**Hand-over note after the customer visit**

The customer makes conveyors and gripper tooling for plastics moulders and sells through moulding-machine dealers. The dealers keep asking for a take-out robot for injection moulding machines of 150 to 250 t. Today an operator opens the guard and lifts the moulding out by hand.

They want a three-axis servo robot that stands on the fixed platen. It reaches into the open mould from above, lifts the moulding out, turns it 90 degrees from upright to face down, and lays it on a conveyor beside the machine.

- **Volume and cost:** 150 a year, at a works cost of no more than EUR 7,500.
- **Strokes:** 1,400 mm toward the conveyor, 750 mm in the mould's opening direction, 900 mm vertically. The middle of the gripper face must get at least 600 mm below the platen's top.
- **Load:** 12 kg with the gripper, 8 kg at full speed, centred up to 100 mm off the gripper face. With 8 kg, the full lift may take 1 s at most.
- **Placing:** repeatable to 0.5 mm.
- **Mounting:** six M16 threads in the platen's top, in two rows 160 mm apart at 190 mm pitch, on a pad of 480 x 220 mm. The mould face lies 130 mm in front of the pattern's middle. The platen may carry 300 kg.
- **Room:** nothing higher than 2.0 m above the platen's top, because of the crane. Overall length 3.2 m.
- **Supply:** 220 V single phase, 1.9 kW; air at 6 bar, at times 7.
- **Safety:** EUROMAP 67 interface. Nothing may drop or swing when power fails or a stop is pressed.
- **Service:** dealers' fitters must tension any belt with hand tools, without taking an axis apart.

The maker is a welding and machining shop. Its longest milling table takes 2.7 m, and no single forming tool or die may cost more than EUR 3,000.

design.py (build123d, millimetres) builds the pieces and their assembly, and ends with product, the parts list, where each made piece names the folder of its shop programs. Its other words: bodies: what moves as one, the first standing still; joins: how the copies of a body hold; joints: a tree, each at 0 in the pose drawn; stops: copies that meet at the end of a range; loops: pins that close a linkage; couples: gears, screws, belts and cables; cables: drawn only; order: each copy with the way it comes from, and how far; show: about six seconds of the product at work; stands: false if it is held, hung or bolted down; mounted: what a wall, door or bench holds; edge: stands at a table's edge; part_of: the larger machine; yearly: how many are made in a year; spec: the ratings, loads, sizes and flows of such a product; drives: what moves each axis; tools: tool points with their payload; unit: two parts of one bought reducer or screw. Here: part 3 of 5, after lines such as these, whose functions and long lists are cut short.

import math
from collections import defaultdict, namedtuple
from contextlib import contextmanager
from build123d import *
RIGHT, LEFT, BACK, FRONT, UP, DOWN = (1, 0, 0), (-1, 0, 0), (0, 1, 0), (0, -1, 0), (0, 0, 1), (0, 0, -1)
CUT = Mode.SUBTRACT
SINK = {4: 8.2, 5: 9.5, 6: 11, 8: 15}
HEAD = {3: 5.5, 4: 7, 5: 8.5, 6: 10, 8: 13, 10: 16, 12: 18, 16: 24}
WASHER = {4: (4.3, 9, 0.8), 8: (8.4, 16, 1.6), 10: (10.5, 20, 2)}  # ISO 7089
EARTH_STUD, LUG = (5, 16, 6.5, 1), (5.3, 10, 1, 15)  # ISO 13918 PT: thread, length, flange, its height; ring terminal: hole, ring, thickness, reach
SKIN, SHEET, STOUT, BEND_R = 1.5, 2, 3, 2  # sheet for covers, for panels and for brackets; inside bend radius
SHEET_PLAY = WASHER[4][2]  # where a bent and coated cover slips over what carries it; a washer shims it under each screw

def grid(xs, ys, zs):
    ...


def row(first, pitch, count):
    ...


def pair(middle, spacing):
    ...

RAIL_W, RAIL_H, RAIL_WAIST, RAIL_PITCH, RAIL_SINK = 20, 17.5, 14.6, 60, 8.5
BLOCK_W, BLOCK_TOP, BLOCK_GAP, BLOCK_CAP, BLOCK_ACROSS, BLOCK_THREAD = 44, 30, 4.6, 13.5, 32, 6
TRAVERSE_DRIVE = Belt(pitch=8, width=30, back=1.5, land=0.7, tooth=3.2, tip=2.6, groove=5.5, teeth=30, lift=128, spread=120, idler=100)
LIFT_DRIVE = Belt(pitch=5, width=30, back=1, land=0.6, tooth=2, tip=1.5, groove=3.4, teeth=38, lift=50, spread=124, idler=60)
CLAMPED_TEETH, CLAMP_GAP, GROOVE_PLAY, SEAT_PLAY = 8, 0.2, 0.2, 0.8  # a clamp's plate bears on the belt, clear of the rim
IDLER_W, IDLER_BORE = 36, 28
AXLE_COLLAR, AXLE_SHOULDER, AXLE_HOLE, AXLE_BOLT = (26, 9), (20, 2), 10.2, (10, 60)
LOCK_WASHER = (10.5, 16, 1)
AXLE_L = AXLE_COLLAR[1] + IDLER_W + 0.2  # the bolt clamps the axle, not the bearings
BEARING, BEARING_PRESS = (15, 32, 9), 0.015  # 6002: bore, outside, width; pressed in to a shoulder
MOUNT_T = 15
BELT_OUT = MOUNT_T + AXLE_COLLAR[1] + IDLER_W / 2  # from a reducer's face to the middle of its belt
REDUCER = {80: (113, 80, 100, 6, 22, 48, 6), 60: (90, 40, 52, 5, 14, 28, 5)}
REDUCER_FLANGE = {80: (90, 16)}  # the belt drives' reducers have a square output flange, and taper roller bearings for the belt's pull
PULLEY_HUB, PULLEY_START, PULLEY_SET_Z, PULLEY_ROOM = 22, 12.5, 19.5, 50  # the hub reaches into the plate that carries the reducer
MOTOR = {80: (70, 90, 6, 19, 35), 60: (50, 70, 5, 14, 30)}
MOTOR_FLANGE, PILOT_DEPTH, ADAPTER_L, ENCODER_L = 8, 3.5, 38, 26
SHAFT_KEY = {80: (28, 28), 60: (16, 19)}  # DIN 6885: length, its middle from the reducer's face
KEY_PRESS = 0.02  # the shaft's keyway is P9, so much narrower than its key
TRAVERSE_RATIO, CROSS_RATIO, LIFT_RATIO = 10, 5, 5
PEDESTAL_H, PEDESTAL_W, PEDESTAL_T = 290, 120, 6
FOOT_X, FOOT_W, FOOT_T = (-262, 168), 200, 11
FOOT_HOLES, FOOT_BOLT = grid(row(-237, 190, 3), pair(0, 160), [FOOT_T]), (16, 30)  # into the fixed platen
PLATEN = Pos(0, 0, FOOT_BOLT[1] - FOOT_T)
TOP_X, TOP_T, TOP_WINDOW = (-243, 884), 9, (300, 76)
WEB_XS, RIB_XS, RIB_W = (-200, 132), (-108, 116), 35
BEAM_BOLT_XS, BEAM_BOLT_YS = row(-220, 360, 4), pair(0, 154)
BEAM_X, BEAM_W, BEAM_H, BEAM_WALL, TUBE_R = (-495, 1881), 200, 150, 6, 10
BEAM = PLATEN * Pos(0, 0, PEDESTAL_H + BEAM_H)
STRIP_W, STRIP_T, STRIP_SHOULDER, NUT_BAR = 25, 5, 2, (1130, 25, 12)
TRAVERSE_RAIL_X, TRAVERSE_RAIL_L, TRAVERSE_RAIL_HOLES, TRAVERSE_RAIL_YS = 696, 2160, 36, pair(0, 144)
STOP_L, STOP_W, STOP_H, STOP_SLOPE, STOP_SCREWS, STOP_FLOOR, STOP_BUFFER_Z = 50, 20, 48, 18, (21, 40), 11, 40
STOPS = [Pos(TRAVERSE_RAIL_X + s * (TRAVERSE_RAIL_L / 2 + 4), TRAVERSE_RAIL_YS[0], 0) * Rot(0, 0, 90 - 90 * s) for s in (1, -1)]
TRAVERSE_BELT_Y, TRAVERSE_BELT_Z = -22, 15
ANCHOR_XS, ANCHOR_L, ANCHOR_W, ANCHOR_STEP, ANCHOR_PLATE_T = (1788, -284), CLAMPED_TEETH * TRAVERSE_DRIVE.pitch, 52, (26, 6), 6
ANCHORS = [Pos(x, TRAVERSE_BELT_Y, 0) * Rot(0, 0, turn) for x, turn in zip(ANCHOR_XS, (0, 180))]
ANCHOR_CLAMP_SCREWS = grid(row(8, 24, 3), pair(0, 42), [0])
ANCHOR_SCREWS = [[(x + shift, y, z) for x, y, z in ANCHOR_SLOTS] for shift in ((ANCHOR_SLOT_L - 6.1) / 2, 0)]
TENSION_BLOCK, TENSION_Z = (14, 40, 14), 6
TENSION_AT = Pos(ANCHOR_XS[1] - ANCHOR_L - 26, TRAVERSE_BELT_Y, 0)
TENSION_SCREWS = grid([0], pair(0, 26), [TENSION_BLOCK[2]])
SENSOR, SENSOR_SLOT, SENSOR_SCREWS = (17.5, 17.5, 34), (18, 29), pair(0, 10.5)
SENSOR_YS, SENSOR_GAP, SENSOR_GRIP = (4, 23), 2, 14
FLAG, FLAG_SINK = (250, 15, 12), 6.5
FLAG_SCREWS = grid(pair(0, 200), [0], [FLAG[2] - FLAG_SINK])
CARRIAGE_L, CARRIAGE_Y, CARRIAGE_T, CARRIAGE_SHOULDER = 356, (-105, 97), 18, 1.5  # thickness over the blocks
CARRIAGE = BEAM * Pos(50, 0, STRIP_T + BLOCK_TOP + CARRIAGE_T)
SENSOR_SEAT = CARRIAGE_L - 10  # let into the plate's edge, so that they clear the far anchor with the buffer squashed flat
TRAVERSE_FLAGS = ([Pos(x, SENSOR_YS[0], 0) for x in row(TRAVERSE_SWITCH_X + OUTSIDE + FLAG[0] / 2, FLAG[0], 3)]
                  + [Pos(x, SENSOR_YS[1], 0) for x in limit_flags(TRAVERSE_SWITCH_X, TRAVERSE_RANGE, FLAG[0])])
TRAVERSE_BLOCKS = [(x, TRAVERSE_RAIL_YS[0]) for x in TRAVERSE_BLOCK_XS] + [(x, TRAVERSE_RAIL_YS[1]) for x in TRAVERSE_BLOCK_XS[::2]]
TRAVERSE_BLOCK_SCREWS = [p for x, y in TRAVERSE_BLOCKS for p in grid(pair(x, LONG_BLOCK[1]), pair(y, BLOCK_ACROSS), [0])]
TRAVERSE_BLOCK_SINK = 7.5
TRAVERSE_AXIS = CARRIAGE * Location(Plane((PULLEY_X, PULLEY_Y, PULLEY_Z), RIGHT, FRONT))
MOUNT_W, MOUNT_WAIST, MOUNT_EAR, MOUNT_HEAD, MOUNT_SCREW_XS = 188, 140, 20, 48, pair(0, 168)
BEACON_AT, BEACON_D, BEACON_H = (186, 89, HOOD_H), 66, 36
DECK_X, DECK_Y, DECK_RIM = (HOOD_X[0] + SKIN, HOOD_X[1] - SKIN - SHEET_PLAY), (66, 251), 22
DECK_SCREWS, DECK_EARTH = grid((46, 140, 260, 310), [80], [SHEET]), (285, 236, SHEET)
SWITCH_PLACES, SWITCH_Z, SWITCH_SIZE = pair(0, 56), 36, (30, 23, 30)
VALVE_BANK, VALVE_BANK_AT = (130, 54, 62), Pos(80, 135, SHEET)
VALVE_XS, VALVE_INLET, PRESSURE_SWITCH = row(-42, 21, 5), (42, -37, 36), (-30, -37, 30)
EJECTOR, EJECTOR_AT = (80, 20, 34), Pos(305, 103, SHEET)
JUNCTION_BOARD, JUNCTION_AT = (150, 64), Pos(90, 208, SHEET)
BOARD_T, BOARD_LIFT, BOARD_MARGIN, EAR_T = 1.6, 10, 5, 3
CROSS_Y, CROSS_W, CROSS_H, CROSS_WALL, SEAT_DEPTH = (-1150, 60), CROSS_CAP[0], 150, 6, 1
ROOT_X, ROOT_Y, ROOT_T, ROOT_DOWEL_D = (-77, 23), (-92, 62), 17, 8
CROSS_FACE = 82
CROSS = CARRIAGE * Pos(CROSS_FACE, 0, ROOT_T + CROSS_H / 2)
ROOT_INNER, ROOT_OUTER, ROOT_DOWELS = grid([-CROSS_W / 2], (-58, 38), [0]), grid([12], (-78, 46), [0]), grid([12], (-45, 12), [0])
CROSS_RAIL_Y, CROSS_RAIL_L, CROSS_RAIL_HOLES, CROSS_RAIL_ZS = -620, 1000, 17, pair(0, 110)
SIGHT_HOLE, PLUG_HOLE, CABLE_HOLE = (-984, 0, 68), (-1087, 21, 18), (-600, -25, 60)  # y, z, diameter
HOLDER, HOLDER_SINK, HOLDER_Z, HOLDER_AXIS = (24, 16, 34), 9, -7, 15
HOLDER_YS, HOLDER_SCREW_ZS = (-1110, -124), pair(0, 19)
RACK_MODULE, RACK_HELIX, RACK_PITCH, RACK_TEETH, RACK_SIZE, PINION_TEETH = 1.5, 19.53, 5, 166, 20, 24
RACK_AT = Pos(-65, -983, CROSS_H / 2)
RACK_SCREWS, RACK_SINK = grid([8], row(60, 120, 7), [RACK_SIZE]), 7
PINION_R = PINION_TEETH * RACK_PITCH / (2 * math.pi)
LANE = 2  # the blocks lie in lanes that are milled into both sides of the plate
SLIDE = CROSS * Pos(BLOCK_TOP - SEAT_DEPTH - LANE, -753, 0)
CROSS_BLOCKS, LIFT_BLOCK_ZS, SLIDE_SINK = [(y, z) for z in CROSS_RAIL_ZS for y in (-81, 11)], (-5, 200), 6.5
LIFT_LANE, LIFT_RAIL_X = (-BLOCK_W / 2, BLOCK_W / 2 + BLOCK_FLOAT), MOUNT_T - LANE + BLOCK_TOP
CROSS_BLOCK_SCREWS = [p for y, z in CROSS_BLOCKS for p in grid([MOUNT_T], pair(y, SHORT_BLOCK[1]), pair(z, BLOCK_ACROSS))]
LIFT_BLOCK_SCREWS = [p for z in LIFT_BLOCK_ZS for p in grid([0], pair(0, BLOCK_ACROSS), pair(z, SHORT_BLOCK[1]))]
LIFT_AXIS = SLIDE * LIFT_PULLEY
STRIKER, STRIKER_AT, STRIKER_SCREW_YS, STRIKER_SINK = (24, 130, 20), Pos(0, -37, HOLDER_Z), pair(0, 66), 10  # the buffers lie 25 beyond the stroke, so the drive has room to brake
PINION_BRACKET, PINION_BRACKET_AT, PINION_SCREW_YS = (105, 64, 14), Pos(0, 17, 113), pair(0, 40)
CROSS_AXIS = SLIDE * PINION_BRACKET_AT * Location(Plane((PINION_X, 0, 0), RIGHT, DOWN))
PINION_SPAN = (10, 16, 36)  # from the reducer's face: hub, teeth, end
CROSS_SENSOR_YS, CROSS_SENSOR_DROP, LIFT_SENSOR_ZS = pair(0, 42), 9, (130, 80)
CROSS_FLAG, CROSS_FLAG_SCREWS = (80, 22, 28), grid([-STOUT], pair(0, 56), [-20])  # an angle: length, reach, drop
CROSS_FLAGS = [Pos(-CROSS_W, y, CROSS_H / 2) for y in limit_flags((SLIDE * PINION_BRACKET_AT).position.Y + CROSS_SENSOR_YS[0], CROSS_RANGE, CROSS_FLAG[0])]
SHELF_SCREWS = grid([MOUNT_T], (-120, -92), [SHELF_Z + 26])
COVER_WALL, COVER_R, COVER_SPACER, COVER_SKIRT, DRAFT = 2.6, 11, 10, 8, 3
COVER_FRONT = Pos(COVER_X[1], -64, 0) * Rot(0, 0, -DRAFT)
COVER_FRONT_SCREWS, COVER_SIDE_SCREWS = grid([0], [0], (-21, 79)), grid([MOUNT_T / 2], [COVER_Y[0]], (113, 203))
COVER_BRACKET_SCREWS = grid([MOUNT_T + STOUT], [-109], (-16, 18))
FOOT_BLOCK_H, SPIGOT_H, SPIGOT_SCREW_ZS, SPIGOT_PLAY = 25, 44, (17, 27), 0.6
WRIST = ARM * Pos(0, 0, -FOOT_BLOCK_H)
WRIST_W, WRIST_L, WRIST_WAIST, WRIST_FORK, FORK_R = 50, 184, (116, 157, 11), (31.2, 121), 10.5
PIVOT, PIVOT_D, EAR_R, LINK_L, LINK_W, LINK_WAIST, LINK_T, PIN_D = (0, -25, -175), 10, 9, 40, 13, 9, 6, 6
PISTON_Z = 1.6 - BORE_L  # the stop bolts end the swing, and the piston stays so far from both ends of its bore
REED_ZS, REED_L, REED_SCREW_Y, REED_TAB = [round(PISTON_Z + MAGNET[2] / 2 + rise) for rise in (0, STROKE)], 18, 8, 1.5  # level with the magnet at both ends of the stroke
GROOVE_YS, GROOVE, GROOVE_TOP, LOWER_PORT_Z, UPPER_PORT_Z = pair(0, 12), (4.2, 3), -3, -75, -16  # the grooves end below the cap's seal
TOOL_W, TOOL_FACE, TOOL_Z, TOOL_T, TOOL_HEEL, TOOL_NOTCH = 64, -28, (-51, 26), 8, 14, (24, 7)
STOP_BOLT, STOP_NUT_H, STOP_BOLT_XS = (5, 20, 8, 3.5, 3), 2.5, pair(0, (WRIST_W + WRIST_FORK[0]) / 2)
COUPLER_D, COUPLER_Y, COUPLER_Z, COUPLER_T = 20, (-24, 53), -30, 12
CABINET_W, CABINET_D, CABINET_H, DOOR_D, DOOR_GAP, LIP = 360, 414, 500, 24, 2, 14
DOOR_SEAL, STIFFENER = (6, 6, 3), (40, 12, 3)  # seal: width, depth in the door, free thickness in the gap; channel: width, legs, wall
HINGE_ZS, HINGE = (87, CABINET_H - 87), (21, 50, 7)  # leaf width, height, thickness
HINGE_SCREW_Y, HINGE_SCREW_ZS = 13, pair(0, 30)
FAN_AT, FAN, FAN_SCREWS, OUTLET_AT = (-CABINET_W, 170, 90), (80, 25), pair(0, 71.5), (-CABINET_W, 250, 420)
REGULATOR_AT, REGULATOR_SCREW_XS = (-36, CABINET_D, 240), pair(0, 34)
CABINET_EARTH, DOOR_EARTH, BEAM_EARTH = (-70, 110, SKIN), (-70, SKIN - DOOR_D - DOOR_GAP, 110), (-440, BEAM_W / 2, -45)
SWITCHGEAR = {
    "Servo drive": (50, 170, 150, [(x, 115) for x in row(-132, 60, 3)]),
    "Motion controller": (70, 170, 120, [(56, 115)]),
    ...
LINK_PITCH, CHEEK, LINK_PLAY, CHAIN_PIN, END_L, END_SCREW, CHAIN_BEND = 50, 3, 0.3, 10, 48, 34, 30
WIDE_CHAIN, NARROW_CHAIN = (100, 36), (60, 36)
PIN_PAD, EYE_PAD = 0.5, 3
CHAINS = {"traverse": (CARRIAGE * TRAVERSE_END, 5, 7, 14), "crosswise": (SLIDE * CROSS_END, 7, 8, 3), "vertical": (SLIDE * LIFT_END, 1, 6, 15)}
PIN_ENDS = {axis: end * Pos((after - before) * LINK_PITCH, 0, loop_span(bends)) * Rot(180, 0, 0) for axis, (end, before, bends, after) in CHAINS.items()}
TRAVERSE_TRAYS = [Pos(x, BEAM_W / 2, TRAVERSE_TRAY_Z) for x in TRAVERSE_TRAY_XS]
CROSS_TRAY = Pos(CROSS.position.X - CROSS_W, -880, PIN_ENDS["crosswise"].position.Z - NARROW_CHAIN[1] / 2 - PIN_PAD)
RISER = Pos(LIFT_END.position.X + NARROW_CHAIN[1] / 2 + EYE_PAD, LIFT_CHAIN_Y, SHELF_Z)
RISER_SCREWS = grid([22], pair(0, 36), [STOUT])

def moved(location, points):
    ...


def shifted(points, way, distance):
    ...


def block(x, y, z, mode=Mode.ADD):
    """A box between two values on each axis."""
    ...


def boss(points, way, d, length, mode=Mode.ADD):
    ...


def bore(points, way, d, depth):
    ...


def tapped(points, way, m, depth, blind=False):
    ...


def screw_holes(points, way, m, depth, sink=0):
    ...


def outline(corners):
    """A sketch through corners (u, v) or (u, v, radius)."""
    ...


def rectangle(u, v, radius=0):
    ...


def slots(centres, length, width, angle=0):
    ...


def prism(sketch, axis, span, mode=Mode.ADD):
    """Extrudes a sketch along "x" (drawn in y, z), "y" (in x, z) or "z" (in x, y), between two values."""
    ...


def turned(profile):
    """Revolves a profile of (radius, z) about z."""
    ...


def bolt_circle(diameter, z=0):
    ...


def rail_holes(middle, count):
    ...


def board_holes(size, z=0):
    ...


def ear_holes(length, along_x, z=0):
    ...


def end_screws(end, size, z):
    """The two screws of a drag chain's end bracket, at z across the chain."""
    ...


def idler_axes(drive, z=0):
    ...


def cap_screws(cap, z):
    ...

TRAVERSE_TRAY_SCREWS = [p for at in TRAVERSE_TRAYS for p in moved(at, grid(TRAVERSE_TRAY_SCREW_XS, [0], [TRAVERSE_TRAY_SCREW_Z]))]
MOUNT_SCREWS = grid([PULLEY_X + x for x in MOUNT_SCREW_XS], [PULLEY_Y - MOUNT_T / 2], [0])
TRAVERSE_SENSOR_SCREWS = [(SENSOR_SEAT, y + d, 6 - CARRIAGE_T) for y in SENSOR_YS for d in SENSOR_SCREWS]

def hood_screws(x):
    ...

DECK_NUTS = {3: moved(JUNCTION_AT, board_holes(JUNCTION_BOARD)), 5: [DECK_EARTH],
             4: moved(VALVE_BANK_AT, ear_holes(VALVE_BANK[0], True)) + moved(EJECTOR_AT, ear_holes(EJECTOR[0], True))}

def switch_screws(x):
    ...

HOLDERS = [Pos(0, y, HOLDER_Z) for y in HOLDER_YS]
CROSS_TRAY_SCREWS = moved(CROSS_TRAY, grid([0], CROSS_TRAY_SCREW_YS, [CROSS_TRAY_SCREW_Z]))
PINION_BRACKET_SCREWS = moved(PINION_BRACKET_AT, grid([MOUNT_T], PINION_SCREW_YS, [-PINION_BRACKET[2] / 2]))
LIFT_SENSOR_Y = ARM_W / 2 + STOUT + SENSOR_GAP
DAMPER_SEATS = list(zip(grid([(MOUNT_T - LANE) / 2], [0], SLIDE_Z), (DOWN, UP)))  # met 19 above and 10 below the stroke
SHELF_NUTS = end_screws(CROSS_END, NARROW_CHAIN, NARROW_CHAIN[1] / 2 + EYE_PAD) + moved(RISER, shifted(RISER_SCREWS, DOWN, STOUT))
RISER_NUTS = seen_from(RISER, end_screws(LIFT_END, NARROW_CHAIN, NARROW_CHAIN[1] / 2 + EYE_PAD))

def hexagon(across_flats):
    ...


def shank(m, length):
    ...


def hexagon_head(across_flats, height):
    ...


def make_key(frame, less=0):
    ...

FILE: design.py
def reducer_inside(frame, play):
    """The planet carrier with its shaft, and the input hub, as profiles."""
    length, _, _, _, shaft, reach, _ = REDUCER[frame]
    carrier, neck, split = 0.3 * frame + play, shaft / 2 + 1.5 + play, ADAPTER_L + 4 - length
    output = [(0, split - play), (carrier, split - play), (carrier, play - 12), (neck, play - 12), (neck, PINION_SPAN[0]), (shaft / 2, PINION_SPAN[0]), (shaft / 2, reach - 0.6), (shaft / 2 - 0.6, reach), (0, reach)]
    return output, [(0, 6 - length - play), (carrier, 6 - length - play), (carrier, split - 0.05), (0, split - 0.05)]


def reducer_threads(frame):
    length, _, circle, thread, *_ = REDUCER[frame]
    return (bolt_circle(circle), DOWN, thread, 10), (bolt_circle(MOTOR[frame][1], -length), UP, MOTOR[frame][2], 14)


def hub_screw(frame):
    return 4.5, MOTOR[frame][3] / 2 + 3.5, 16 - REDUCER[frame][0]


def make_reducer(frame):
    length, pilot, *_ = REDUCER[frame]
    with BuildPart() as housing:
        turned([(0, ADAPTER_L - length), (frame / 2, ADAPTER_L - length), (frame / 2, 0), (pilot / 2 - 0.02, 0), (pilot / 2 - 0.02, 2.5), (pilot / 2 - 0.5, 3), (0, 3)])
        if frame in REDUCER_FLANGE:
            side, t = REDUCER_FLANGE[frame]
            prism(rectangle(pair(0, side), pair(0, side), 6), "z", (-t, 0))
        prism(rectangle(pair(0, frame), pair(0, frame), 3), "z", (-length, ADAPTER_L - length))
        for profile in reducer_inside(frame, 0.05):
            revolve(Plane.XZ * outline(profile), Axis.Z, mode=CUT)
        bore([(0, 0, -length)], UP, MOTOR[frame][0], PILOT_DEPTH)
        bore([(0, 0, -length)], UP, MOTOR[frame][3] + 2, 7)
        bore([hub_screw(frame)], RIGHT, SINK[5], frame)  # for the key
        for points, way, m, depth in reducer_threads(frame):
            tapped(points, way, m, depth)
    return housing.part


def key_seat(frame):
    return Pos(REDUCER[frame][4] / 2 - REDUCER[frame][6] / 2 - 0.5, 0, SHAFT_KEY[frame][1])


def make_reducer_shaft(frame):
    with BuildPart() as shaft:
        turned(reducer_inside(frame, 0)[0])
        add(key_seat(frame) * make_key(frame, KEY_PRESS), mode=CUT)
        tapped([(0, 0, REDUCER[frame][5])], DOWN, 5, 12)
    return shaft.part


def make_reducer_hub(frame):
    length, screw = REDUCER[frame][0], hub_screw(frame)
    with BuildPart() as hub:
        turned(reducer_inside(frame, 0)[1])
        bore([(0, 0, -length)], UP, MOTOR[frame][3], MOTOR[frame][4] + 1)
        block(pair(0, 1.5), (0, frame), (-length, MOTOR[frame][4] - length), CUT)
        bore([screw], RIGHT, SINK[5], frame)
        screw_holes([screw], LEFT, 5, screw[0])
        tapped([screw], LEFT, 5, frame)
    return hub.part


def rotor_profile(frame, length, play):
    shaft, reach, core = MOTOR[frame][3] / 2 + play, MOTOR[frame][4], 0.27 * frame + play
    return [(0, ENCODER_L + 8 - length - play), (core, ENCODER_L + 8 - length - play), (core, play - 16), (shaft, play - 16), (shaft, reach - 0.6), (shaft - 0.6, reach), (0, reach)]


def motor_plugs(frame, length):
    """The power and the encoder plug."""
    return [(0, frame / 2 + 12, -42), (0, frame / 2 + 6, ENCODER_L / 2 - length)]


def make_motor(frame, length):
    (pilot, circle, thread, *_), half = MOTOR[frame], frame / 2
    relief = circle / math.sqrt(8) - HEAD[thread] / 2 - 1
    with BuildPart() as motor:
        prism(rectangle((-half, half), (-half, half), 3), "z", (ENCODER_L - length, 0))
        prism(rectangle(pair(0, frame - 12), pair(0, frame - 12), 10), "z", (-length, ENCODER_L - length))
        for x, y, _ in grid((-1, 1), (-1, 1), [0]):
            prism(rectangle((x * relief, x * frame), (y * relief, y * frame), 4), "z", (-length, -MOTOR_FLANGE), CUT)
        boss([(0, 0, 0)], UP, pilot - 0.04, 3)
        for x, y, z in motor_plugs(frame, length):
            prism(rectangle(pair(x, 22), pair(z, 18), 3), "y", (half - 8, y))
        screw_holes(bolt_circle(circle), DOWN, thread, MOTOR_FLANGE)
        revolve(Plane.XZ * outline(rotor_profile(frame, length, 0.05)), Axis.Z, mode=CUT)
    return motor.part


def make_rotor(frame, length):
    with BuildPart() as rotor:
        turned(rotor_profile(frame, length, 0))
    return rotor.part


def pitch_radius(drive):
    return drive.teeth * drive.pitch / (2 * math.pi)


def make_pulley(drive):
    rim, (near, far), shaft, key = pitch_radius(drive) - drive.land, pair(BELT_OUT, drive.width + 2), REDUCER[80][4] / 2, REDUCER[80][6]
    grooves = PolarLocations(rim - drive.tooth - GROOVE_PLAY + drive.groove / 2, drive.teeth).local_locations
    with BuildPart() as pulley:
        turned([(shaft, PULLEY_START), (PULLEY_HUB, PULLEY_START), (PULLEY_HUB, near - 1.5), (rim + 3, near - 1.5), (rim + 3, near), (rim, near), (rim, far), (rim + 3, far), (rim + 3, far + 1.5), (shaft, far + 1.5)])
        bore([tuple(at.position + Vector(0, 0, near)) for at in grooves], UP, drive.groove, far - near)
        block((0, shaft + 2.8), pair(0, key), (PULLEY_START, far + 2), CUT)
        tapped([(PULLEY_HUB, 0, PULLEY_SET_Z)], LEFT, 6, PULLEY_HUB - shaft)
    return pulley.part


def make_belt_run(drive, length):
    """The belt as it lies between its clamps and in them, along x and teeth down."""
    with BuildSketch() as section:
        add(rectangle((0, length), (-drive.land, drive.back)))
        with Locations(*[(x, drive.tip - drive.land - drive.tooth) for x in row(drive.pitch / 2, drive.pitch, length // drive.pitch)]):
            Circle(drive.tip)
    with BuildPart() as belt:
        prism(section.sketch, "y", pair(0, drive.width))
    return belt.part


def make_belt_wrap(drive):
    big, small, (x, y, _) = pitch_radius(drive), drive.idler / 2 + drive.back, idler_axes(drive)[1]
    leave = math.degrees(math.atan2(y, x) + math.acos((big + small) / math.hypot(x, y)))
    with BuildSketch() as section:
        with BuildLine():
            ends = []
            for offset in (-drive.land, drive.back):
                crown = CenterArc((0, 0), big + offset, leave, 90 - leave)
                heel = CenterArc((x, y), small - offset, leave + 180, 90 - leave)
                Line(crown @ 0, heel @ 0)
                ends.append((crown @ 1, heel @ 1))
            for a, b in zip(*ends):
                Line(a, b)
        make_face()
        mirror(about=Plane.YZ)
        add(rectangle((-2 * x, 2 * x), (-2 * drive.lift, drive.back + 0.2 - drive.lift)), mode=CUT)
    with BuildPart() as wrap:
        prism(section.sketch, "z", pair(BELT_OUT, drive.width))
    return wrap.part


RACK_SLANT = math.tan(math.radians(RACK_HELIX))
FLANK = math.atan(math.tan(math.radians(20)) / math.cos(math.radians(RACK_HELIX)))  # pressure angle, square to the pinion's axis


def make_rack():
    root = RACK_SIZE - 2.25 * RACK_MODULE
    floor, mouth = RACK_PITCH / 4 - 1.25 * RACK_MODULE * math.tan(FLANK), RACK_PITCH / 4 + RACK_MODULE * math.tan(FLANK)
    tooth = [(root, floor), (RACK_SIZE, mouth), (RACK_SIZE, RACK_PITCH - mouth), (root, RACK_PITCH - floor)]
    length = RACK_TEETH * RACK_PITCH
    with BuildPart() as rack:
        extrude(outline([(0, length), (0, 0), (root, 0), *[(x, y + at) for at in row(0, RACK_PITCH, RACK_TEETH) for x, y in tooth], (root, length)]),
                amount=RACK_SIZE * math.hypot(1, RACK_SLANT), dir=(0, RACK_SLANT, 1))
        screw_holes(RACK_SCREWS, DOWN, 6, RACK_SIZE, RACK_SINK)
    return rack.part


def make_pinion():
    (hub, start, end), (_, _, _, _, shaft, reach, key), base = PINION_SPAN, REDUCER[60], PINION_R * math.cos(FLANK)

    def half_tooth(r):
        pressure = math.acos(min(1, base / r))
        return (RACK_PITCH / 4 - 0.12) / PINION_R + math.tan(FLANK) - FLANK - math.tan(pressure) + pressure

    radii = (PINION_R - 1.25 * RACK_MODULE, base, PINION_R, PINION_R + RACK_MODULE)
    tooth = [(r, -half_tooth(r)) for r in radii] + [(r, half_tooth(r)) for r in radii[::-1]]
    section = outline([(r * math.cos(a + turn), r * math.sin(a + turn)) for turn in row(0, 2 * math.pi / PINION_TEETH, PINION_TEETH) for r, a in tooth])
    with BuildPart() as pinion:
        add(Solid.extrude_linear_with_rotation((Pos(0, 0, start) * section).face(), (0, 0, start), (0, 0, end - start), -math.degrees((end - start) * RACK_SLANT / PINION_R)))
        boss([(0, 0, hub)], UP, 26, start - hub)
        bore([(0, 0, hub)], UP, shaft, reach + 0.5 - hub)
        block((0, shaft / 2 + 2.3), pair(0, key), (hub, reach), CUT)
        screw_holes([(0, 0, end)], DOWN, 5, end - reach, 5)
    return pinion.part


# ---------------------------------------------------------------- bought: drag chains

def chain_cheeks(size):
    """Where the outer and the inner cheeks lie across the chain."""
    outer = (size[0] / 2 - CHEEK, size[0] / 2)
    inner = (outer[0] - LINK_PLAY - CHEEK, outer[0] - LINK_PLAY)
    return [([s * y for y in outer], [s * y for y in inner]) for s in (1, -1)]


def make_chain_link(size):
    width, half = size[0], size[1] / 2
    with BuildSketch() as outer_cheek:
        Circle(half)
        add(rectangle((0, LINK_PITCH - 9), (-half, half)))
        with Locations((LINK_PITCH, 0)):
            Circle(half + LINK_PLAY, mode=CUT)
        Circle((CHAIN_PIN + LINK_PLAY) / 2, mode=CUT)
    with BuildSketch() as inner_cheek:
        add(rectangle((21, LINK_PITCH), (CHEEK - half, half - CHEEK)))
        with Locations((LINK_PITCH, 0)):
            Circle(half - CHEEK)
    with BuildPart() as link:
        for outer, inner in chain_cheeks(size):
            prism(outer_cheek.sketch, "y", outer)
            prism(inner_cheek.sketch, "y", inner)
            block((21, 29), (inner[1], outer[0]), (CHEEK - half, half - CHEEK))
            boss([(LINK_PITCH, inner[1], 0)], (0, outer[1], 0), CHAIN_PIN, CHEEK + LINK_PLAY)
        for z in ((half - CHEEK, half), (-half, CHEEK - half)):
            block((8, 21), pair(0, width - 2 * CHEEK), z)
            block((29, 42), pair(0, width - 2 * CHEEK - 2 * LINK_PLAY), z)
    return link.part


def make_chain_end(size, pins):
    half, pad = size[1] / 2, PIN_PAD if pins else EYE_PAD
    radius = half - CHEEK if pins else half
    with BuildSketch() as cheek:
        Circle(radius)
        add(rectangle((-END_L, 0), (-radius, radius)))
    with BuildPart() as end:
        block((-END_L, -22), pair(0, size[0]), (-half - pad, CHEEK - half))
        for outer, inner in chain_cheeks(size):
            prism(cheek.sketch, "y", inner if pins else outer)
            if pins:
                boss([(0, inner[1], 0)], (0, outer[1], 0), CHAIN_PIN, CHEEK + LINK_PLAY)
        if not pins:
            bore([(0, -size[0] / 2, 0)], BACK, CHAIN_PIN + LINK_PLAY, size[0])
        screw_holes(end_screws(Location(), size, CHEEK - half), DOWN, 5, CHEEK + pad)
    return end.part


# ---------------------------------------------------------------- bought: electrics and air

def eared_box(width, length, height):
    """A case along y with a mounting ear at each end."""
    with BuildPart() as case:
        prism(rectangle(pair(0, width), pair(0, length - 20), 2), "z", (0, height))
        prism(rectangle(pair(0, min(width, 30)), pair(0, length), 2), "z", (0, EAR_T))
        screw_holes(ear_holes(length, False), UP, 4, EAR_T)
    return case.part


def terminals(width, length, height, end):
    return grid(row(10 - width / 2, (width - 20) / 2, 3), [end * (length / 2 - 20)], [height])


def make_switchgear(name):
    width, length, height, _ = SWITCHGEAR[name]
    with BuildPart() as unit:
        add(eared_box(width, length, height))
        for end in (1, -1):
            block(pair(0, width - 6), pair(end * (length / 2 - 20), 12), (height - 3, height), CUT)
        if name in ("Servo drive", "Braking resistor"):  # cooling fins
            for x in row(4 - width / 2, 6, int(width // 6)):
                block((x, x + 3), pair(0, length - 20), (EAR_T + 1, height / 2), CUT)
    return unit.part


def make_valve_bank():
    length, width, height = VALVE_BANK
    with BuildPart() as bank:
        add(eared_box(width, length, 20))
        boss([(VALVE_INLET[1], -VALVE_INLET[0], 3)], UP, 14, VALVE_INLET[2] - 3)  # the supply elbow, with its non-return valve
        block((PRESSURE_SWITCH[1] - 10, -width / 2), pair(-PRESSURE_SWITCH[0], 24), (3, PRESSURE_SWITCH[2]))
        boss([(VALVE_INLET[1], -VALVE_INLET[0], 10)], RIGHT, 12, 12)
        for y in VALVE_XS:
            prism(rectangle(pair(0, width), pair(y, 18), 2), "z", (20, height - 14))
            boss(grid((-16, 0), [y], [height - 14]), UP, 12, 14)
            block((10, width / 2), pair(y, 16), (height - 14, height))
    return bank.part


def make_ejector():
    length, width, height = EJECTOR
    with BuildPart() as ejector:
        add(eared_box(width, length, height - 12))
        boss(grid([0], (-20, 0, 20), [height - 12]), UP, 12, 12)
    return ejector.part


def make_sensor():
    """A square inductive switch: its face on z = 0, its back on x = 0."""
    depth, width, length = SENSOR
    with BuildPart() as sensor:
        prism(rectangle((0, depth), pair(0, width), 1), "z", (0, length))
        centres = [(y, sum(SENSOR_SLOT) / 2) for y in SENSOR_SCREWS]
        prism(slots(centres, SENSOR_SLOT[1] - SENSOR_SLOT[0] + 3.2, 3.2, 90), "x", (0, depth), CUT)
        prism(slots(centres, SENSOR_SLOT[1] - SENSOR_SLOT[0] + 5.8, 5.8, 90), "x", (SENSOR_GRIP, depth), CUT)
    return sensor.part


def make_vacuum_switch():
    width, depth, height = SWITCH_SIZE
    with BuildPart() as switch:
        prism(rectangle(pair(0, width), pair(SWITCH_Z, height), 1.5), "y", (-depth, 0))
        block(pair(0, width - 6), (-depth, 0.5 - depth), (SWITCH_Z - 4, SWITCH_Z + 11), CUT)  # display
        boss([(0, 0, SWITCH_Z)], BACK, 12, 12)
        tapped(switch_screws(0), FRONT, 3, 6)
    return switch.part


PANEL_THREAD_L, LOCKNUT = 11, {20: (26, 5), 22: (28, 5), 32: (39, 6)}


def make_panel_fitting(m, front, back=()):
    """Stands on a panel's face at z = 0, and goes through it with a thread."""
    with BuildPart() as fitting:
        turned([(0, back[0][1] if back else -PANEL_THREAD_L), *back, (m / 2, -PANEL_THREAD_L), (m / 2, 0), *front, (0, front[-1][1])])
    return fitting.part


def make_beacon():
    r = BEACON_D / 2
    return make_panel_fitting(20, [(r, 0), (r, 8), (r - 1, 8), (r - 1.5, BEACON_H, 5)])


def make_socket(m, d):
    """A panel socket with its screw cap."""
    return make_panel_fitting(m, [(d / 2, 0), (d / 2, 4), (d / 2 - 3, 4), (d / 2 - 3, 8), (d / 2, 8), (d / 2, 22, 3)], [(m / 2 - 3, -20), (m / 2 - 3, -PANEL_THREAD_L)])


def make_gland():
    with BuildPart() as gland:
        add(make_panel_fitting(20, [(10.6, 0), (10.6, 11), (12.5, 11), (12.5, 27, 6)]))
        add(hexagon_head(25, 6.5))
    return gland.part


def make_stop_button():
    return make_panel_fitting(22, [(14.75, 0), (14.75, 11), (9, 11), (9, 20), (20, 20), (20, 39, 9)], [(10, -47), (10, -PANEL_THREAD_L)])


LOCK_L, CAM_RAMP = DOOR_D + DOOR_GAP + SKIN, 2.4


def make_lock():
    with BuildPart() as lock:
        turned([(7, -LOCK_L), (10, -LOCK_L), (10, 0), (14, 0), (14, 2), (12, 4), (7, 4)])
    return lock.part


def make_lock_plug():
    with BuildPart() as plug:
        boss([(0, 0, 3.5)], DOWN, 13.9, LOCK_L + 3.6)
        block(pair(0, 8), pair(0, 8), (-LOCK_L - 3.1, -LOCK_L))
        block(pair(0, 9), pair(0, 2), (-4, 3.5), CUT)
    return plug.part

def make_lock_cam():
    """Its tongue is bevelled, and draws the door onto its seal from 2 mm ajar."""
    face, tongue = -LOCK_L - 0.1, slots([(-9.5, 0)], 37, 18)
    with BuildPart() as cam:
        prism(tongue, "z", (face - 3, face - CAM_RAMP))
        extrude(Pos(0, 0, face - CAM_RAMP) * tongue, amount=CAM_RAMP, taper=64)
        boss([(0, 0, face)], DOWN, 16, 3)
        block(pair(0, 8), pair(0, 8), (-LOCK_L - 4, -LOCK_L), CUT)
    return cam.part


def make_door_seal():
    width, depth, thick = DOOR_SEAL

    def inset(by, radius):
        return rectangle((by - CABINET_W, -by), (by, CABINET_H - by), radius)

    with BuildPart() as seal:
        prism(inset(0, 4), "y", (-DOOR_GAP, thick - DOOR_GAP))
        prism(inset(SKIN, 2.5), "y", (-DOOR_GAP - depth, -DOOR_GAP))
        prism(inset(width, 1), "y", (-DOOR_GAP - depth, thick - DOOR_GAP), CUT)
    return seal.part


HINGE_SINK = 4.2


def make_hinge_leaf(side):
    """The frame's leaf (side 1) has the outer knuckles and the pin, the door's leaf the middle one."""
    width, height, t = HINGE
    pin, middle = (t, 0, -height / 2), pair(0, 20)
    with BuildPart() as leaf:
        prism(rectangle((side * DOOR_GAP / 2, side * width), pair(0, height), 2), "x", (0, t))
        bore([pin], UP, 11.4, height)
        if side > 0:
            for z in (-height / 2, middle[1] + 0.1):
                boss([(t, 0, z)], UP, 11, height / 2 - middle[1] - 0.1)
                block((0, t), (2, 6), (z, z + height / 2 - middle[1] - 0.1))
            boss([pin], UP, 5, height)
        else:
            boss([(t, 0, middle[0])], UP, 11, 20)
            block((0, t), (-6, -2), middle)
            bore([pin], UP, 5.1, height)
        screw_holes(grid([t], [side * HINGE_SCREW_Y], HINGE_SCREW_ZS), LEFT, 4, t, HINGE_SINK)
    return leaf.part


def make_grommet(hole, wall):
    length, width = hole
    with BuildPart() as grommet:
        prism(slots([(0, 0)], length, width), "x", (-wall, 0))
        for span in ((0, 1.5), (-wall - 1.5, -wall)):
            prism(slots([(0, 0)], length + 2, width + 2), "x", span)
        prism(slots([(0, 0)], length - 3, width - 3), "x", (-wall - 1.5, 1.5), CUT)
    return grommet.part


def make_beam_grommet():
    r = CABLE_HOLE[2] / 2
    with BuildPart() as grommet:
        turned([(r - 2, -2, 1), (r + 3, -2), (r + 3, 0), (r, 0), (r, CROSS_WALL), (r + 3, CROSS_WALL), (r + 3, CROSS_WALL + 2), (r - 2, CROSS_WALL + 2, 1)])
    return grommet.part


def make_fan():
    size, depth = FAN
    with BuildPart() as fan:
        prism(rectangle(pair(0, size), pair(0, size), 4), "z", (0, depth))
        bore([(0, 0, 0)], UP, size - 4, depth)
        boss([(0, 0, 0)], UP, 32, depth - 1)
        block(pair(0, size - 2), pair(0, 3), (0, 2))
        for turn in row(0, 360 / 7, 7):
            with Locations(Rot(0, 0, turn) * Pos(25, 0, 14) * Rot(50, 0, 0)):
                Box(22, 22, 1.2)
        screw_holes(grid(FAN_SCREWS, FAN_SCREWS, [0]), UP, 4, depth)
    return fan.part


def make_regulator():
    with BuildPart() as regulator:
        prism(rectangle(pair(0, 48), (0, 42), 3), "z", (-18, 18))
        boss([(0, 22, 18)], UP, 30, 36)  # knob
        boss([(0, 22, -18)], DOWN, 34, 62)  # bowl
        boss([(0, 42, 0)], BACK, 34, 16)  # gauge
        prism(rectangle((-64, -24), (4, 40), 3), "z", (-18, 18))  # the valve that shuts off and dumps the air
        boss([(-44, 22, 18)], UP, 28, 20)  # its handle, which takes a padlock
        tapped(grid(REGULATOR_SCREW_XS, [0], [0]), BACK, 5, 9)
    return regulator.part


FITTING_H, ELBOW = 19, (12, 18.5)


def make_push_in_fitting():
    with BuildPart() as fitting:
        turned(shank(5, 4) + [(5.9, 0), (5.9, FITTING_H - 2.5), (4.5, FITTING_H - 2.5), (4.5, FITTING_H - 1), (5.5, FITTING_H - 1), (5.5, FITTING_H), (0, FITTING_H)])
        prism(hexagon(12), "z", (0, 4))
        bore([(0, 0, FITTING_H)], DOWN, 6, 17)
        bore([(0, 0, FITTING_H)], DOWN, 2.5, FITTING_H + 4)
    return fitting.part


def make_elbow():
    height, reach = ELBOW
    with BuildPart() as elbow:
        turned(shank(5, 4) + [(4, 0), (4, 4), (5.25, 4), (5.25, height + 5.25), (2.5, height + 5.25), (2.5, height + 12), (0, height + 12)])
        prism(hexagon(8), "z", (0, 4))
        boss([(0, 0, height)], RIGHT, 10, reach)
        bore([(reach, 0, height)], LEFT, 4, reach)
        bore([(0, 0, -4)], UP, 2.5, height + 4)
    return elbow.part


def make_coupler():
    with BuildPart() as coupler:
        turned(shank(5, 4) + [(5.5, 0), (5.5, 9), (7, 9), (7, 19), (6, 20), (6, 24), (0, 24)])
        prism(hexagon(12), "z", (0, 5))
        bore([(0, 0, 24)], DOWN, 7, 12)
        bore([(0, 0, 24)], DOWN, 2.5, 28)
    return coupler.part


def make_reed_switch():
    with BuildPart() as switch:
        block((-GROOVE[1], 0), pair(0, GROOVE[0] - 0.2), pair(0, REED_L))
        block((0, REED_TAB), (-2, REED_SCREW_Y + 3), pair(0, 7))
        bore([(0, REED_SCREW_Y, 0)], RIGHT, 3.2, REED_TAB)
    return switch.part


# ---------------------------------------------------------------- order of assembly

PLACES, BODIES, JOINS, JOINTS, COUPLES, LOOPS, STEPS = defaultdict(list), defaultdict(list), [], [], [], [], [[]]
HERE, OVER = Location(), Rot(180, 0, 0)


def point_of(datum, point=(0, 0, 0)):
    return [round(v, 3) for v in moved(datum, [point])[0]]


def way_of(datum, way):
    return [round(v, 4) for v in (datum * Pos(way)).position - datum.position]


def facing(datum, points, way, along=None):
    return [datum * Plane(p, x_dir=along, z_dir=way).location for p in points]


def place(name, body, *spots):
    """Sets copies of a piece down, and gives their names."""
    names = [f"{name}-{len(PLACES[name]) + k + 1}" for k in range(len(spots))]
    PLACES[name] += spots
    BODIES[body] += names
    return names


def put(names, way=None, travel=60, **more):
    STEPS[-1].append({"put": names, **({"from": list(way), "travel": travel} if way else {}), **more})
    return names


def fit(name, body, spots, way=None, travel=60, **more):
    return put(place(name, body, *spots), way, travel, **more)


def stand(name, body, datum, points, way, travel=30):
    """Fits copies with their z along a way, from which they come."""
    return fit(name, body, facing(datum, points, way), way_of(datum, way), travel)


def screws(m, length, body, datum, points, way, travel=0):
    return stand(f"Screw M{m}x{length}", body, datum, points, way, travel or length + 2)


def join(how, names, others):
    JOINS.extend([a, b, how] for a in names for b in others)


@contextmanager
def group(name, way=None, travel=60, **more):
    """What is built aside, and then fitted as one."""
    STEPS.append([])
    yield
    steps = STEPS.pop()
    STEPS[-1].append({"group": name, "steps": steps})
    put([f"@{name}"], way, travel, **more)


def joint(name, kind, on, datum, axis, moves=None, **more):
    JOINTS.append({"name": name, "type": kind, "on": on, "moves": moves or name, "at": point_of(datum), "axis": way_of(datum, axis), **more})


def clinch(m, sheet, body, datum, points, way, t):
    """Presses nuts into the far side of a sheet, whose holes run this way."""
    join("press", stand(f"Clinch nut M{m}", body, datum, shifted(points, way, t), way, 5), sheet)


EARTHS = {}


def fit_earth(name, body, spot, sheet=None):
    """A ring terminal under a screw of its own or, on a sheet, on a welded stud."""
    if sheet:
        join("weld", fit("Earth stud", body, [spot], way_of(spot, UP), 10), sheet)
        spot = spot * Pos(0, 0, EARTH_STUD[3])
    fit("Earth lug", body, [spot], way_of(spot, UP), 18)
    stand("Nut M5" if sheet else "Screw M5x8", body, spot, [(0, 0, LUG[2])], UP, 16)
    EARTHS[name] = body, spot


def fit_rail(name, body, spot, holes, screw=16):
    fit(name, body, [spot], way_of(spot, UP), 40)
    screws(5, screw, body, spot, grid(rail_holes(0, holes), [0], [RAIL_H - RAIL_SINK]), UP)


def ball_block(name, body, spot):
    return place(name, body, spot) + place(f"{name} caps", body, spot)


SENSORS = {}


def fit_sensor(name, body, spot, screw_z):
    fit("Limit switch" if name.endswith("limit") else "Proximity switch", body, [spot], way_of(spot, RIGHT), 20)
    screws(3, 20, body, spot, grid([SENSOR_GRIP], SENSOR_SCREWS, [screw_z]), RIGHT)
    SENSORS[name] = body, spot


def fit_board(name, size, body, spot):
    stand("Stand-off", body, spot, board_holes(size), UP, 10)
    fit(name, body, [spot * Pos(0, 0, BOARD_LIFT)], way_of(spot, UP), 30)
    screws(3, 6, body, spot, board_holes(size, BOARD_LIFT + BOARD_T), UP)


def fit_eared(name, length, body, spot):
    fit(name, body, [spot], way_of(spot, UP), 170)
    screws(4, 8, body, spot, ear_holes(length, False, EAR_T), UP)


def fit_in_panel(name, m, body, datum, points, way, travel=50):
    stand(name, body, datum, points, way, travel)
    stand(f"Locknut M{m}", body, datum, shifted(points, way, -SKIN), tuple(-Vector(way)), travel)


def fit_cap(name, cap, body, spot, travel):
    with group(name.lower(), way_of(spot, RIGHT), travel):
        shell = fit(name, body, [spot])
        for side in (1, -1):
            join("weld", fit(f"{name} cheek", body, [spot * Pos(0, side * (cap[0] / 2 + SHEET_PLAY + SKIN / 2), 0)], way_of(spot, (0, side, 0)), 10), shell)
    screws(4, 8, body, spot, cap_screws(cap, SKIN), UP)
    fit("Washer M4", body, facing(spot, cap_screws(cap, -BEAM_H), DOWN), way_of(spot, LEFT), 22)
    screws(4, 8, body, spot, cap_screws(cap, -BEAM_H - SHEET_PLAY - SKIN), DOWN)


def fit_gear_motor(axis, frame, body, seat, ratio, motor_turn=0, shaft_turn=0):
    """A servo motor on its reducer, to a seat; the output and the rotor are bodies of their own."""
    title, (length, _, circle, thread, *_), output, rotor = axis.capitalize(), REDUCER[frame], f"{axis} shaft", f"{axis} rotor"
    back, shaft_at = seat * Pos(0, 0, -length) * Rot(0, 0, motor_turn), seat * Rot(0, 0, shaft_turn)
    with group(f"{axis} gear motor", path=[way_of(seat, (0, 0, -REDUCER[frame][5] - 4)), [0, 0, 120]]):
        _, shaft, hub = put(place(f"{title} reducer", body, seat) + place(f"{title} reducer shaft", output, shaft_at) + place(f"{title} reducer hub", rotor, seat))
        key = fit(f"Key {REDUCER[frame][6]}", output, [shaft_at * key_seat(frame)], way_of(shaft_at, RIGHT), 10)
        motor = put(place(f"{title} motor", body, back) + place(f"{title} motor rotor", rotor, back), way_of(seat, DOWN), 50)
        screws(MOTOR[frame][2], 20, body, back, bolt_circle(MOTOR[frame][1], -MOTOR_FLANGE), DOWN)
        screws(5, 12, rotor, seat, [hub_screw(frame)], RIGHT, frame)
    screws(thread, 16, body, seat, bolt_circle(circle, 8.5), UP)
    join("press", key, [shaft])
    join("clamp", [hub], motor[1:])
    joint(output, "hinge", body, seat, UP)
    joint(rotor, "hinge", body, seat, UP)
    COUPLES.append({"follows": rotor, "drive": output, "ratio": ratio, "between": [hub, shaft], "unit": True})


def fit_belt_wheels(axis, drive, idler, body, seat):
    title, out, width, collar = axis.capitalize(), way_of(seat, UP), BEARING[2], AXLE_COLLAR[1]
    fit(f"{title} pulley", f"{axis} shaft", [seat], out, 60)
    stand("Set screw", f"{axis} shaft", seat * key_seat(80), [(REDUCER[80][6] + 8, 0, PULLEY_SET_Z - SHAFT_KEY[80][1])], RIGHT, 10)
    for k, centre in enumerate(idler_axes(drive, MOUNT_T), 1):
        name, spot = f"{axis} idler {k}", seat * Pos(centre)
        with group(name, out, 60):
            wheel = fit(idler, name, [spot * Pos(0, 0, collar)])
            for z, way in ((collar, DOWN), (collar + IDLER_W - width, UP)):
                rings = place("Bearing outer ring", name, spot * Pos(0, 0, z)) + place("Bearing inner ring", body, spot * Pos(0, 0, z))
                join("press", put(rings, way_of(seat, way), 20)[:1], wheel)
            fit("Idler axle", body, [spot], way_of(seat, DOWN), 50)
        stand("Washer M10", body, spot, [(0, 0, AXLE_L)], UP)
        stand("Lock washer", body, spot, [(0, 0, AXLE_L + WASHER[10][2])], UP)
        stand("Axle bolt", body, spot, [(0, 0, AXLE_L + WASHER[10][2] + LOCK_WASHER[2])], UP, AXLE_BOLT[1] + 2)
        joint(name, "hinge", body, spot * Pos(0, 0, collar + IDLER_W / 2), UP)
        COUPLES.append({"follows": name, "drive": axis, "between": [wheel[0], f"{title} belt-1"], "friction": True})


CHAIN_MOUNTS = {"traverse": ("Wide", WIDE_CHAIN, "frame", "carriage"), "crosswise": ("Narrow", NARROW_CHAIN, "carriage", "slide"), "vertical": ("Narrow", NARROW_CHAIN, "arm", "slide")}


def chain_bends(axis, travel=0):
    """The angle at each link's eye, when the eye end has come so far toward the loop."""
    _, before, bends, after = CHAINS[axis]
    first = before + travel / 2 / LINK_PITCH
    return [max(0, min(1, k - first + 1, first + bends - k)) * 180 / bends for k in range(before + bends - 1 + after)]


def chain_links(axis):
    spot = PIN_ENDS[axis]
    for k, bend in enumerate(chain_bends(axis), 1):
        spot = spot * Rot(0, -bend, 0)
        yield f"{axis} link {k}", spot, bend
        spot = spot * Pos(LINK_PITCH, 0, 0)


def fit_chain_ends(axis, *sheets):
    """Where a sheet's thickness is given, that end has nuts behind it."""
    name, size, *bodies = CHAIN_MOUNTS[axis]
    for kind, body, spot, pad, sheet in zip(("pin", "eye"), bodies, (PIN_ENDS[axis], CHAINS[axis][0] * OVER), (PIN_PAD, EYE_PAD), sheets):
        fit(f"{name} {kind} end", body, [spot], way_of(spot, UP), 50)
        screws(5, 16 if sheet == SHEET else 12, body, spot, end_screws(HERE, size, CHEEK - size[1] / 2), UP)
        if sheet:
            stand("Nut M5", body, spot, end_screws(HERE, size, -size[1] / 2 - pad - sheet), DOWN, 12)


def fit_chain(axis):
    name, _, last, end = CHAIN_MOUNTS[axis]
    for body, spot, bend in chain_links(axis):
        fit(f"{name} link", body, [spot], in_place="opened")
        joint(body, "hinge", last, spot, FRONT, limp=True, range=[-bend, CHAIN_BEND - bend])
        last = body
    LOOPS.append({"between": [last, end], "at": point_of(CHAINS[axis][0]), "axis": way_of(CHAINS[axis][0], BACK)})


def build_pedestal():
    foot = fit("Foot", "frame", [PLATEN])
    webs = fit("Web", "frame", [PLATEN * Pos(x, 0, FOOT_T) for x in WEB_XS], UP)
    sides, ribs = [], []
    for side in (1, -1):
        plate = fit("Side plate", "frame", [PLATEN * Pos(0, side * (PEDESTAL_W - PEDESTAL_T) / 2, FOOT_T)], (0, side, 0), 80)
        own = fit("Rib", "frame", [PLATEN * Pos(x, side * (PEDESTAL_W + RIB_W) / 2, FOOT_T) for x in RIB_XS], (0, side, 0), 80)
        join("weld", webs + own, plate)
        sides, ribs = sides + plate, ribs + own
    join("weld", webs + sides + ribs, foot + fit("Top plate", "frame", [PLATEN * Pos(0, 0, PEDESTAL_H)], UP))
    stand("Foot bolt", "frame", PLATEN, FOOT_HOLES[:1], UP, 50)  # one of the six that hold it on the moulding machine


def build_traverse_beam():
    with group("traverse beam", UP, 100):
        beam = fit("Traverse beam", "frame", [BEAM])
        bars = fit("Nut bar", "frame", [BEAM * Pos(sum(BEAM_BOLT_XS) / len(BEAM_BOLT_XS), y, BEAM_WALL - BEAM_H) for y in BEAM_BOLT_YS], LEFT, 1400)
        strips = fit("Rail strip", "frame", [BEAM * Pos(TRAVERSE_RAIL_X, y, 0) for y in TRAVERSE_RAIL_YS], UP)
        join("weld", bars + strips + fit("End plate", "frame", [BEAM * Pos(BEAM_X[0], 0, 0)], LEFT), beam)
    for y in BEAM_BOLT_YS:
        fit("Screw M12x30", "frame", facing(PLATEN, grid(BEAM_BOLT_XS, [y], [PEDESTAL_H - TOP_T]), DOWN), path=[[0, 0, -35], [0, y, 0]])
    for y in TRAVERSE_RAIL_YS:
        fit_rail("Traverse rail", "frame", BEAM * Pos(TRAVERSE_RAIL_X, y, STRIP_T), TRAVERSE_RAIL_HOLES, 20)
    for at in TRAVERSE_FLAGS:
        fit("Flag", "frame", [BEAM * at], UP, 20)
        screws(4, 12, "frame", BEAM * at, FLAG_SCREWS, UP)
    fit_earth("beam", "frame", facing(BEAM, [BEAM_EARTH], BACK, LEFT)[0])
    for at in TRAVERSE_TRAYS:
        fit("Traverse tray", "frame", [at], BACK, 150)
    screws(5, 8, "frame", HERE, shifted(TRAVERSE_TRAY_SCREWS, BACK, SKIN), BACK)


def build_carriage():
    for x, y in TRAVERSE_BLOCKS:
        put(ball_block("Long block", "carriage", CARRIAGE * Pos(x, y, -CARRIAGE_T - BLOCK_TOP)), RIGHT, 1850 - x)
    for at in STOPS:
        with group(f"traverse stop {len(PLACES['Traverse stop']) + 1}", UP):
            fit("Traverse stop", "frame", [BEAM * at])
            stand("Buffer", "frame", BEAM * at, [(0, 0, STOP_BUFFER_Z)], LEFT, 15)
        screws(8, 20, "frame", BEAM * at, grid(STOP_SCREWS, [0], [STOP_FLOOR]), UP)
    for at, points in zip(ANCHORS, ANCHOR_SCREWS):
        fit("Belt anchor", "frame", [BEAM * at], UP)
        screws(6, 12, "frame", BEAM * at, points, UP)
    fit("Tension block", "frame", [BEAM * TENSION_AT], UP)
    screws(6, 20, "frame", BEAM * TENSION_AT, TENSION_SCREWS, UP)
    screws(6, 50, "frame", BEAM * TENSION_AT, [(-TENSION_BLOCK[0] / 2, 0, TENSION_Z)], LEFT)
    fit("Carriage plate", "carriage", [CARRIAGE], UP)
    screws(5, 16, "carriage", CARRIAGE, shifted(TRAVERSE_BLOCK_SCREWS, DOWN, TRAVERSE_BLOCK_SINK), UP)
    face = FLAG[2] + SENSOR_GAP + BEAM.position.Z - CARRIAGE.position.Z
    for name, y in zip(("traverse zone", "traverse limit"), SENSOR_YS):
        fit_sensor(name, "carriage", CARRIAGE * Pos(SENSOR_SEAT, y, face), TRAVERSE_SENSOR_SCREWS[0][2] - face)
    with group("deck", UP):
        deck = fit("Deck", "carriage", [CARRIAGE])
        for m, points in DECK_NUTS.items():
            clinch(m, deck, "carriage", CARRIAGE, points, DOWN, SHEET)
        for x, way in zip(DECK_X, (RIGHT, LEFT)):
            clinch(4, deck, "carriage", CARRIAGE, hood_screws(x), way, SHEET)
    screws(5, 12, "carriage", CARRIAGE, DECK_SCREWS, UP)
    fit_earth("carriage", "carriage", CARRIAGE * Pos(DECK_EARTH))
    with group("traverse drive", UP, 150):
        fit("Drive mount", "carriage", [TRAVERSE_AXIS])
        fit_gear_motor("traverse", 80, "carriage", TRAVERSE_AXIS, TRAVERSE_RATIO)
        fit_belt_wheels("traverse", TRAVERSE_DRIVE, "Large idler", "carriage", TRAVERSE_AXIS)
    screws(8, 35, "carriage", CARRIAGE, shifted(MOUNT_SCREWS, UP, MOUNT_EAR), UP)
    run = BEAM * Pos(ANCHOR_XS[1] - ANCHOR_L, TRAVERSE_BELT_Y, TRAVERSE_BELT_Z)
    put(place("Traverse belt", "frame", run) + place("Traverse belt wrap", "carriage", TRAVERSE_AXIS), in_place="threaded")
    for at in ANCHORS:
        fit("Anchor plate", "frame", [BEAM * at * Pos(0, 0, TRAVERSE_BELT_Z + TRAVERSE_DRIVE.back)], UP)
        screws(5, 16, "frame", BEAM * at, shifted(ANCHOR_CLAMP_SCREWS, UP, TRAVERSE_BELT_Z + TRAVERSE_DRIVE.back + ANCHOR_PLATE_T), UP)
    fit_eared("Valve bank", VALVE_BANK[0], "carriage", CARRIAGE * VALVE_BANK_AT * Rot(0, 0, 90))
    fit_eared("Ejector", EJECTOR[0], "carriage", CARRIAGE * EJECTOR_AT * Rot(0, 0, 90))
    fit_board("Junction board", JUNCTION_BOARD, "carriage", CARRIAGE * JUNCTION_AT)


def build_crosswise_beam():
    root = CARRIAGE * Pos(CROSS_FACE, 0, 0)
    with group("crosswise beam", UP, 200):
        join("weld", fit("Crosswise beam", "carriage", [CROSS]), fit("Beam root", "carriage", [root], DOWN))
    join("press", stand("Dowel 8x30", "carriage", root, shifted(ROOT_DOWELS, DOWN, 30 - ROOT_T), UP, 40), ["Carriage plate-1"])
    screws(10, 30, "carriage", root, shifted(ROOT_OUTER, UP, ROOT_T), UP)
    screws(10, 35, "carriage", root, shifted(ROOT_INNER, UP, ROOT_T + CROSS_WALL), UP)
    for spot in facing(CROSS, grid([-SEAT_DEPTH], [CROSS_RAIL_Y], CROSS_RAIL_ZS), RIGHT, BACK):
        fit_rail("Crosswise rail", "carriage", spot, CROSS_RAIL_HOLES)
    for at in CROSS_FLAGS:
        fit("Crosswise flag", "carriage", [CROSS * at], LEFT, 20)
        screws(4, 8, "carriage", CROSS * at, CROSS_FLAG_SCREWS, LEFT)
    fit("Crosswise tray", "carriage", [CROSS_TRAY], LEFT)
    screws(5, 8, "carriage", HERE, shifted(CROSS_TRAY_SCREWS, LEFT, SHEET), LEFT)
    fit("Beam grommet", "carriage", facing(CROSS, [(-CROSS_W, *CABLE_HOLE[:2])], RIGHT), in_place="opened")
    join("press", stand("Hole plug", "carriage", CROSS, [(0, *PLUG_HOLE[:2])], RIGHT), ["Crosswise beam-1"])


def build_arm_carriage():
    bracket = SLIDE * PINION_BRACKET_AT
    mesh = (CROSS * RACK_AT).position - (CROSS_AXIS * Pos(0, 0, PINION_SPAN[1])).position
    pinion_turn = math.degrees((mesh.Y - mesh.Z * RACK_SLANT) % RACK_PITCH / PINION_R)
    blocks = [facing(SLIDE, [(LANE - BLOCK_TOP, y, z)], RIGHT, FRONT if y < 0 else BACK)[0] for y, z in CROSS_BLOCKS]  # the grease nipples point outward
    heads = shifted(CROSS_BLOCK_SCREWS, LEFT, SLIDE_SINK)
    for spot in blocks[:1:-1]:  # the upper blocks go on their rail first, and find their own height in the plate's wider lane
        put(ball_block("Short block", "slide", spot), FRONT, 520)
    with group("arm carriage", FRONT, 520):
        fit("Slide plate", "slide", [SLIDE])
        for spot in blocks[:2]:
            put(ball_block("Short block", "slide", spot), LEFT, 30)
        screws(5, 12, "slide", SLIDE, [head for head in heads if head[2] < 0], RIGHT)
        for z, nipple in zip(LIFT_BLOCK_ZS, (DOWN, UP)):
            put(ball_block("Short block", "slide", facing(SLIDE, [(LIFT_RAIL_X, 0, z)], LEFT, nipple)[0]), RIGHT, 30)
        screws(5, 12, "slide", SLIDE, shifted(LIFT_BLOCK_SCREWS, RIGHT, SLIDE_SINK), LEFT)
        fit("Striker", "slide", [SLIDE * STRIKER_AT], LEFT)
        screws(6, 25, "slide", SLIDE * STRIKER_AT, grid([STRIKER_SINK - STRIKER[0]], STRIKER_SCREW_YS, [0]), LEFT)
        for point, way in DAMPER_SEATS:
            stand("Damper", "slide", SLIDE, [point], way, 15)
        with group("crosswise drive", LEFT, 100):
            fit("Pinion bracket", "slide", [bracket])
            fit_gear_motor("crosswise", 60, "slide", CROSS_AXIS, CROSS_RATIO, 90, pinion_turn)
            fit("Pinion", "crosswise shaft", [CROSS_AXIS * Rot(0, 0, pinion_turn)], DOWN, 30)
            screws(5, 12, "crosswise shaft", CROSS_AXIS, [(0, 0, PINION_SPAN[2] - 5)], UP)
        screws(6, 20, "slide", SLIDE, shifted(PINION_BRACKET_SCREWS, LEFT, 6.5), RIGHT)
    screws(5, 12, "slide", SLIDE, [head for head in heads if head[2] > 0], RIGHT)
    fit("Rack", "carriage", [CROSS * RACK_AT], LEFT, 50)
    screws(6, 20, "carriage", CROSS * RACK_AT, shifted(RACK_SCREWS, DOWN, RACK_SINK), UP)
    face = CROSS_H / 2 + SENSOR_GAP - PINION_BRACKET_AT.position.Z
    for name, y in zip(("crosswise limit", "crosswise home"), CROSS_SENSOR_YS):
        fit_sensor(name, "slide", bracket * Pos(-PINION_BRACKET[0], y, face) * Rot(0, 0, 180), -CROSS_SENSOR_DROP - face)
    for name, z in zip(("vertical limit", "arm up"), LIFT_SENSOR_ZS):
        fit_sensor(name, "slide", facing(SLIDE, [(MOUNT_T, LIFT_SENSOR_Y, z)], BACK, RIGHT)[0], sum(SENSOR_SLOT) / 2)
    for at, side in zip(HOLDERS, (1, -1)):
        with group(f"crosswise stop {len(PLACES['Buffer holder']) + 1}", RIGHT):
            fit("Buffer holder", "carriage", [CROSS * at])
            stand("Buffer", "carriage", CROSS * at, [(HOLDER_AXIS, side * HOLDER[1] / 2, 0)], (0, side, 0), 15)
        screws(5, 20, "carriage", CROSS * at, grid([HOLDER[0] - HOLDER_SINK], [0], HOLDER_SCREW_ZS), RIGHT)
    fit_gear_motor("vertical", 80, "slide", LIFT_AXIS, LIFT_RATIO, 180)
    with group("chain shelf", LEFT, 60):
        shelf = fit("Chain shelf", "slide", [SLIDE])
        clinch(5, shelf, "slide", SLIDE, SHELF_NUTS, DOWN, STOUT)
        clinch(5, shelf, "slide", SLIDE, shifted(SHELF_SCREWS, LEFT, MOUNT_T), LEFT, STOUT)
        with group("chain riser", UP):
            clinch(5, fit("Chain riser", "slide", [SLIDE * RISER]), "slide", SLIDE * RISER, RISER_NUTS, RIGHT, STOUT)
        screws(5, 8, "slide", SLIDE * RISER, RISER_SCREWS, UP)
    screws(5, 20, "slide", SLIDE, SHELF_SCREWS, RIGHT)
    fit_belt_wheels("vertical", LIFT_DRIVE, "Idler", "slide", LIFT_AXIS)
    with group("cover bracket", RIGHT, 80):
        clinch(4, fit("Cover bracket", "slide", [SLIDE]), "slide", SLIDE * COVER_FRONT, shifted(COVER_FRONT_SCREWS, LEFT, COVER_WALL), LEFT, STOUT)
    screws(5, 12, "slide", SLIDE, COVER_BRACKET_SCREWS, RIGHT)


PIVOT_AT, PISTON_AT, COUPLER_AT = WRIST * Pos(PIVOT), WRIST * Pos(0, 0, PISTON_Z), WRIST * Pos(WRIST_W / 2, 0, COUPLER_Z)
ELBOWS = facing(WRIST, grid([0], [WRIST_W / 2], (LOWER_PORT_Z, FOOT_BLOCK_H + UPPER_PORT_Z)), BACK, RIGHT)
REEDS = [WRIST * Pos(WRIST_W / 2, y, z) * turn for y, z, turn in zip(GROOVE_YS, REED_ZS, (OVER, HERE))]


def fit_flip_stops(seats, way, flats, _):
    """Each bolt is set until its cap meets the tool plate's back, and locked with a thin nut."""
    cap = -TOOL_FACE - TOOL_T - (Vector(seats[0]) - Vector(PIVOT)).dot(Vector(way))
    fit("Thin nut", "arm", facing(WRIST, seats, way, flats), way, 10)
    fit("Stop bolt", "arm", facing(WRIST, shifted(seats, way, cap - sum(STOP_BOLT[3:])), way, flats), way, STOP_BOLT[1] + 2)
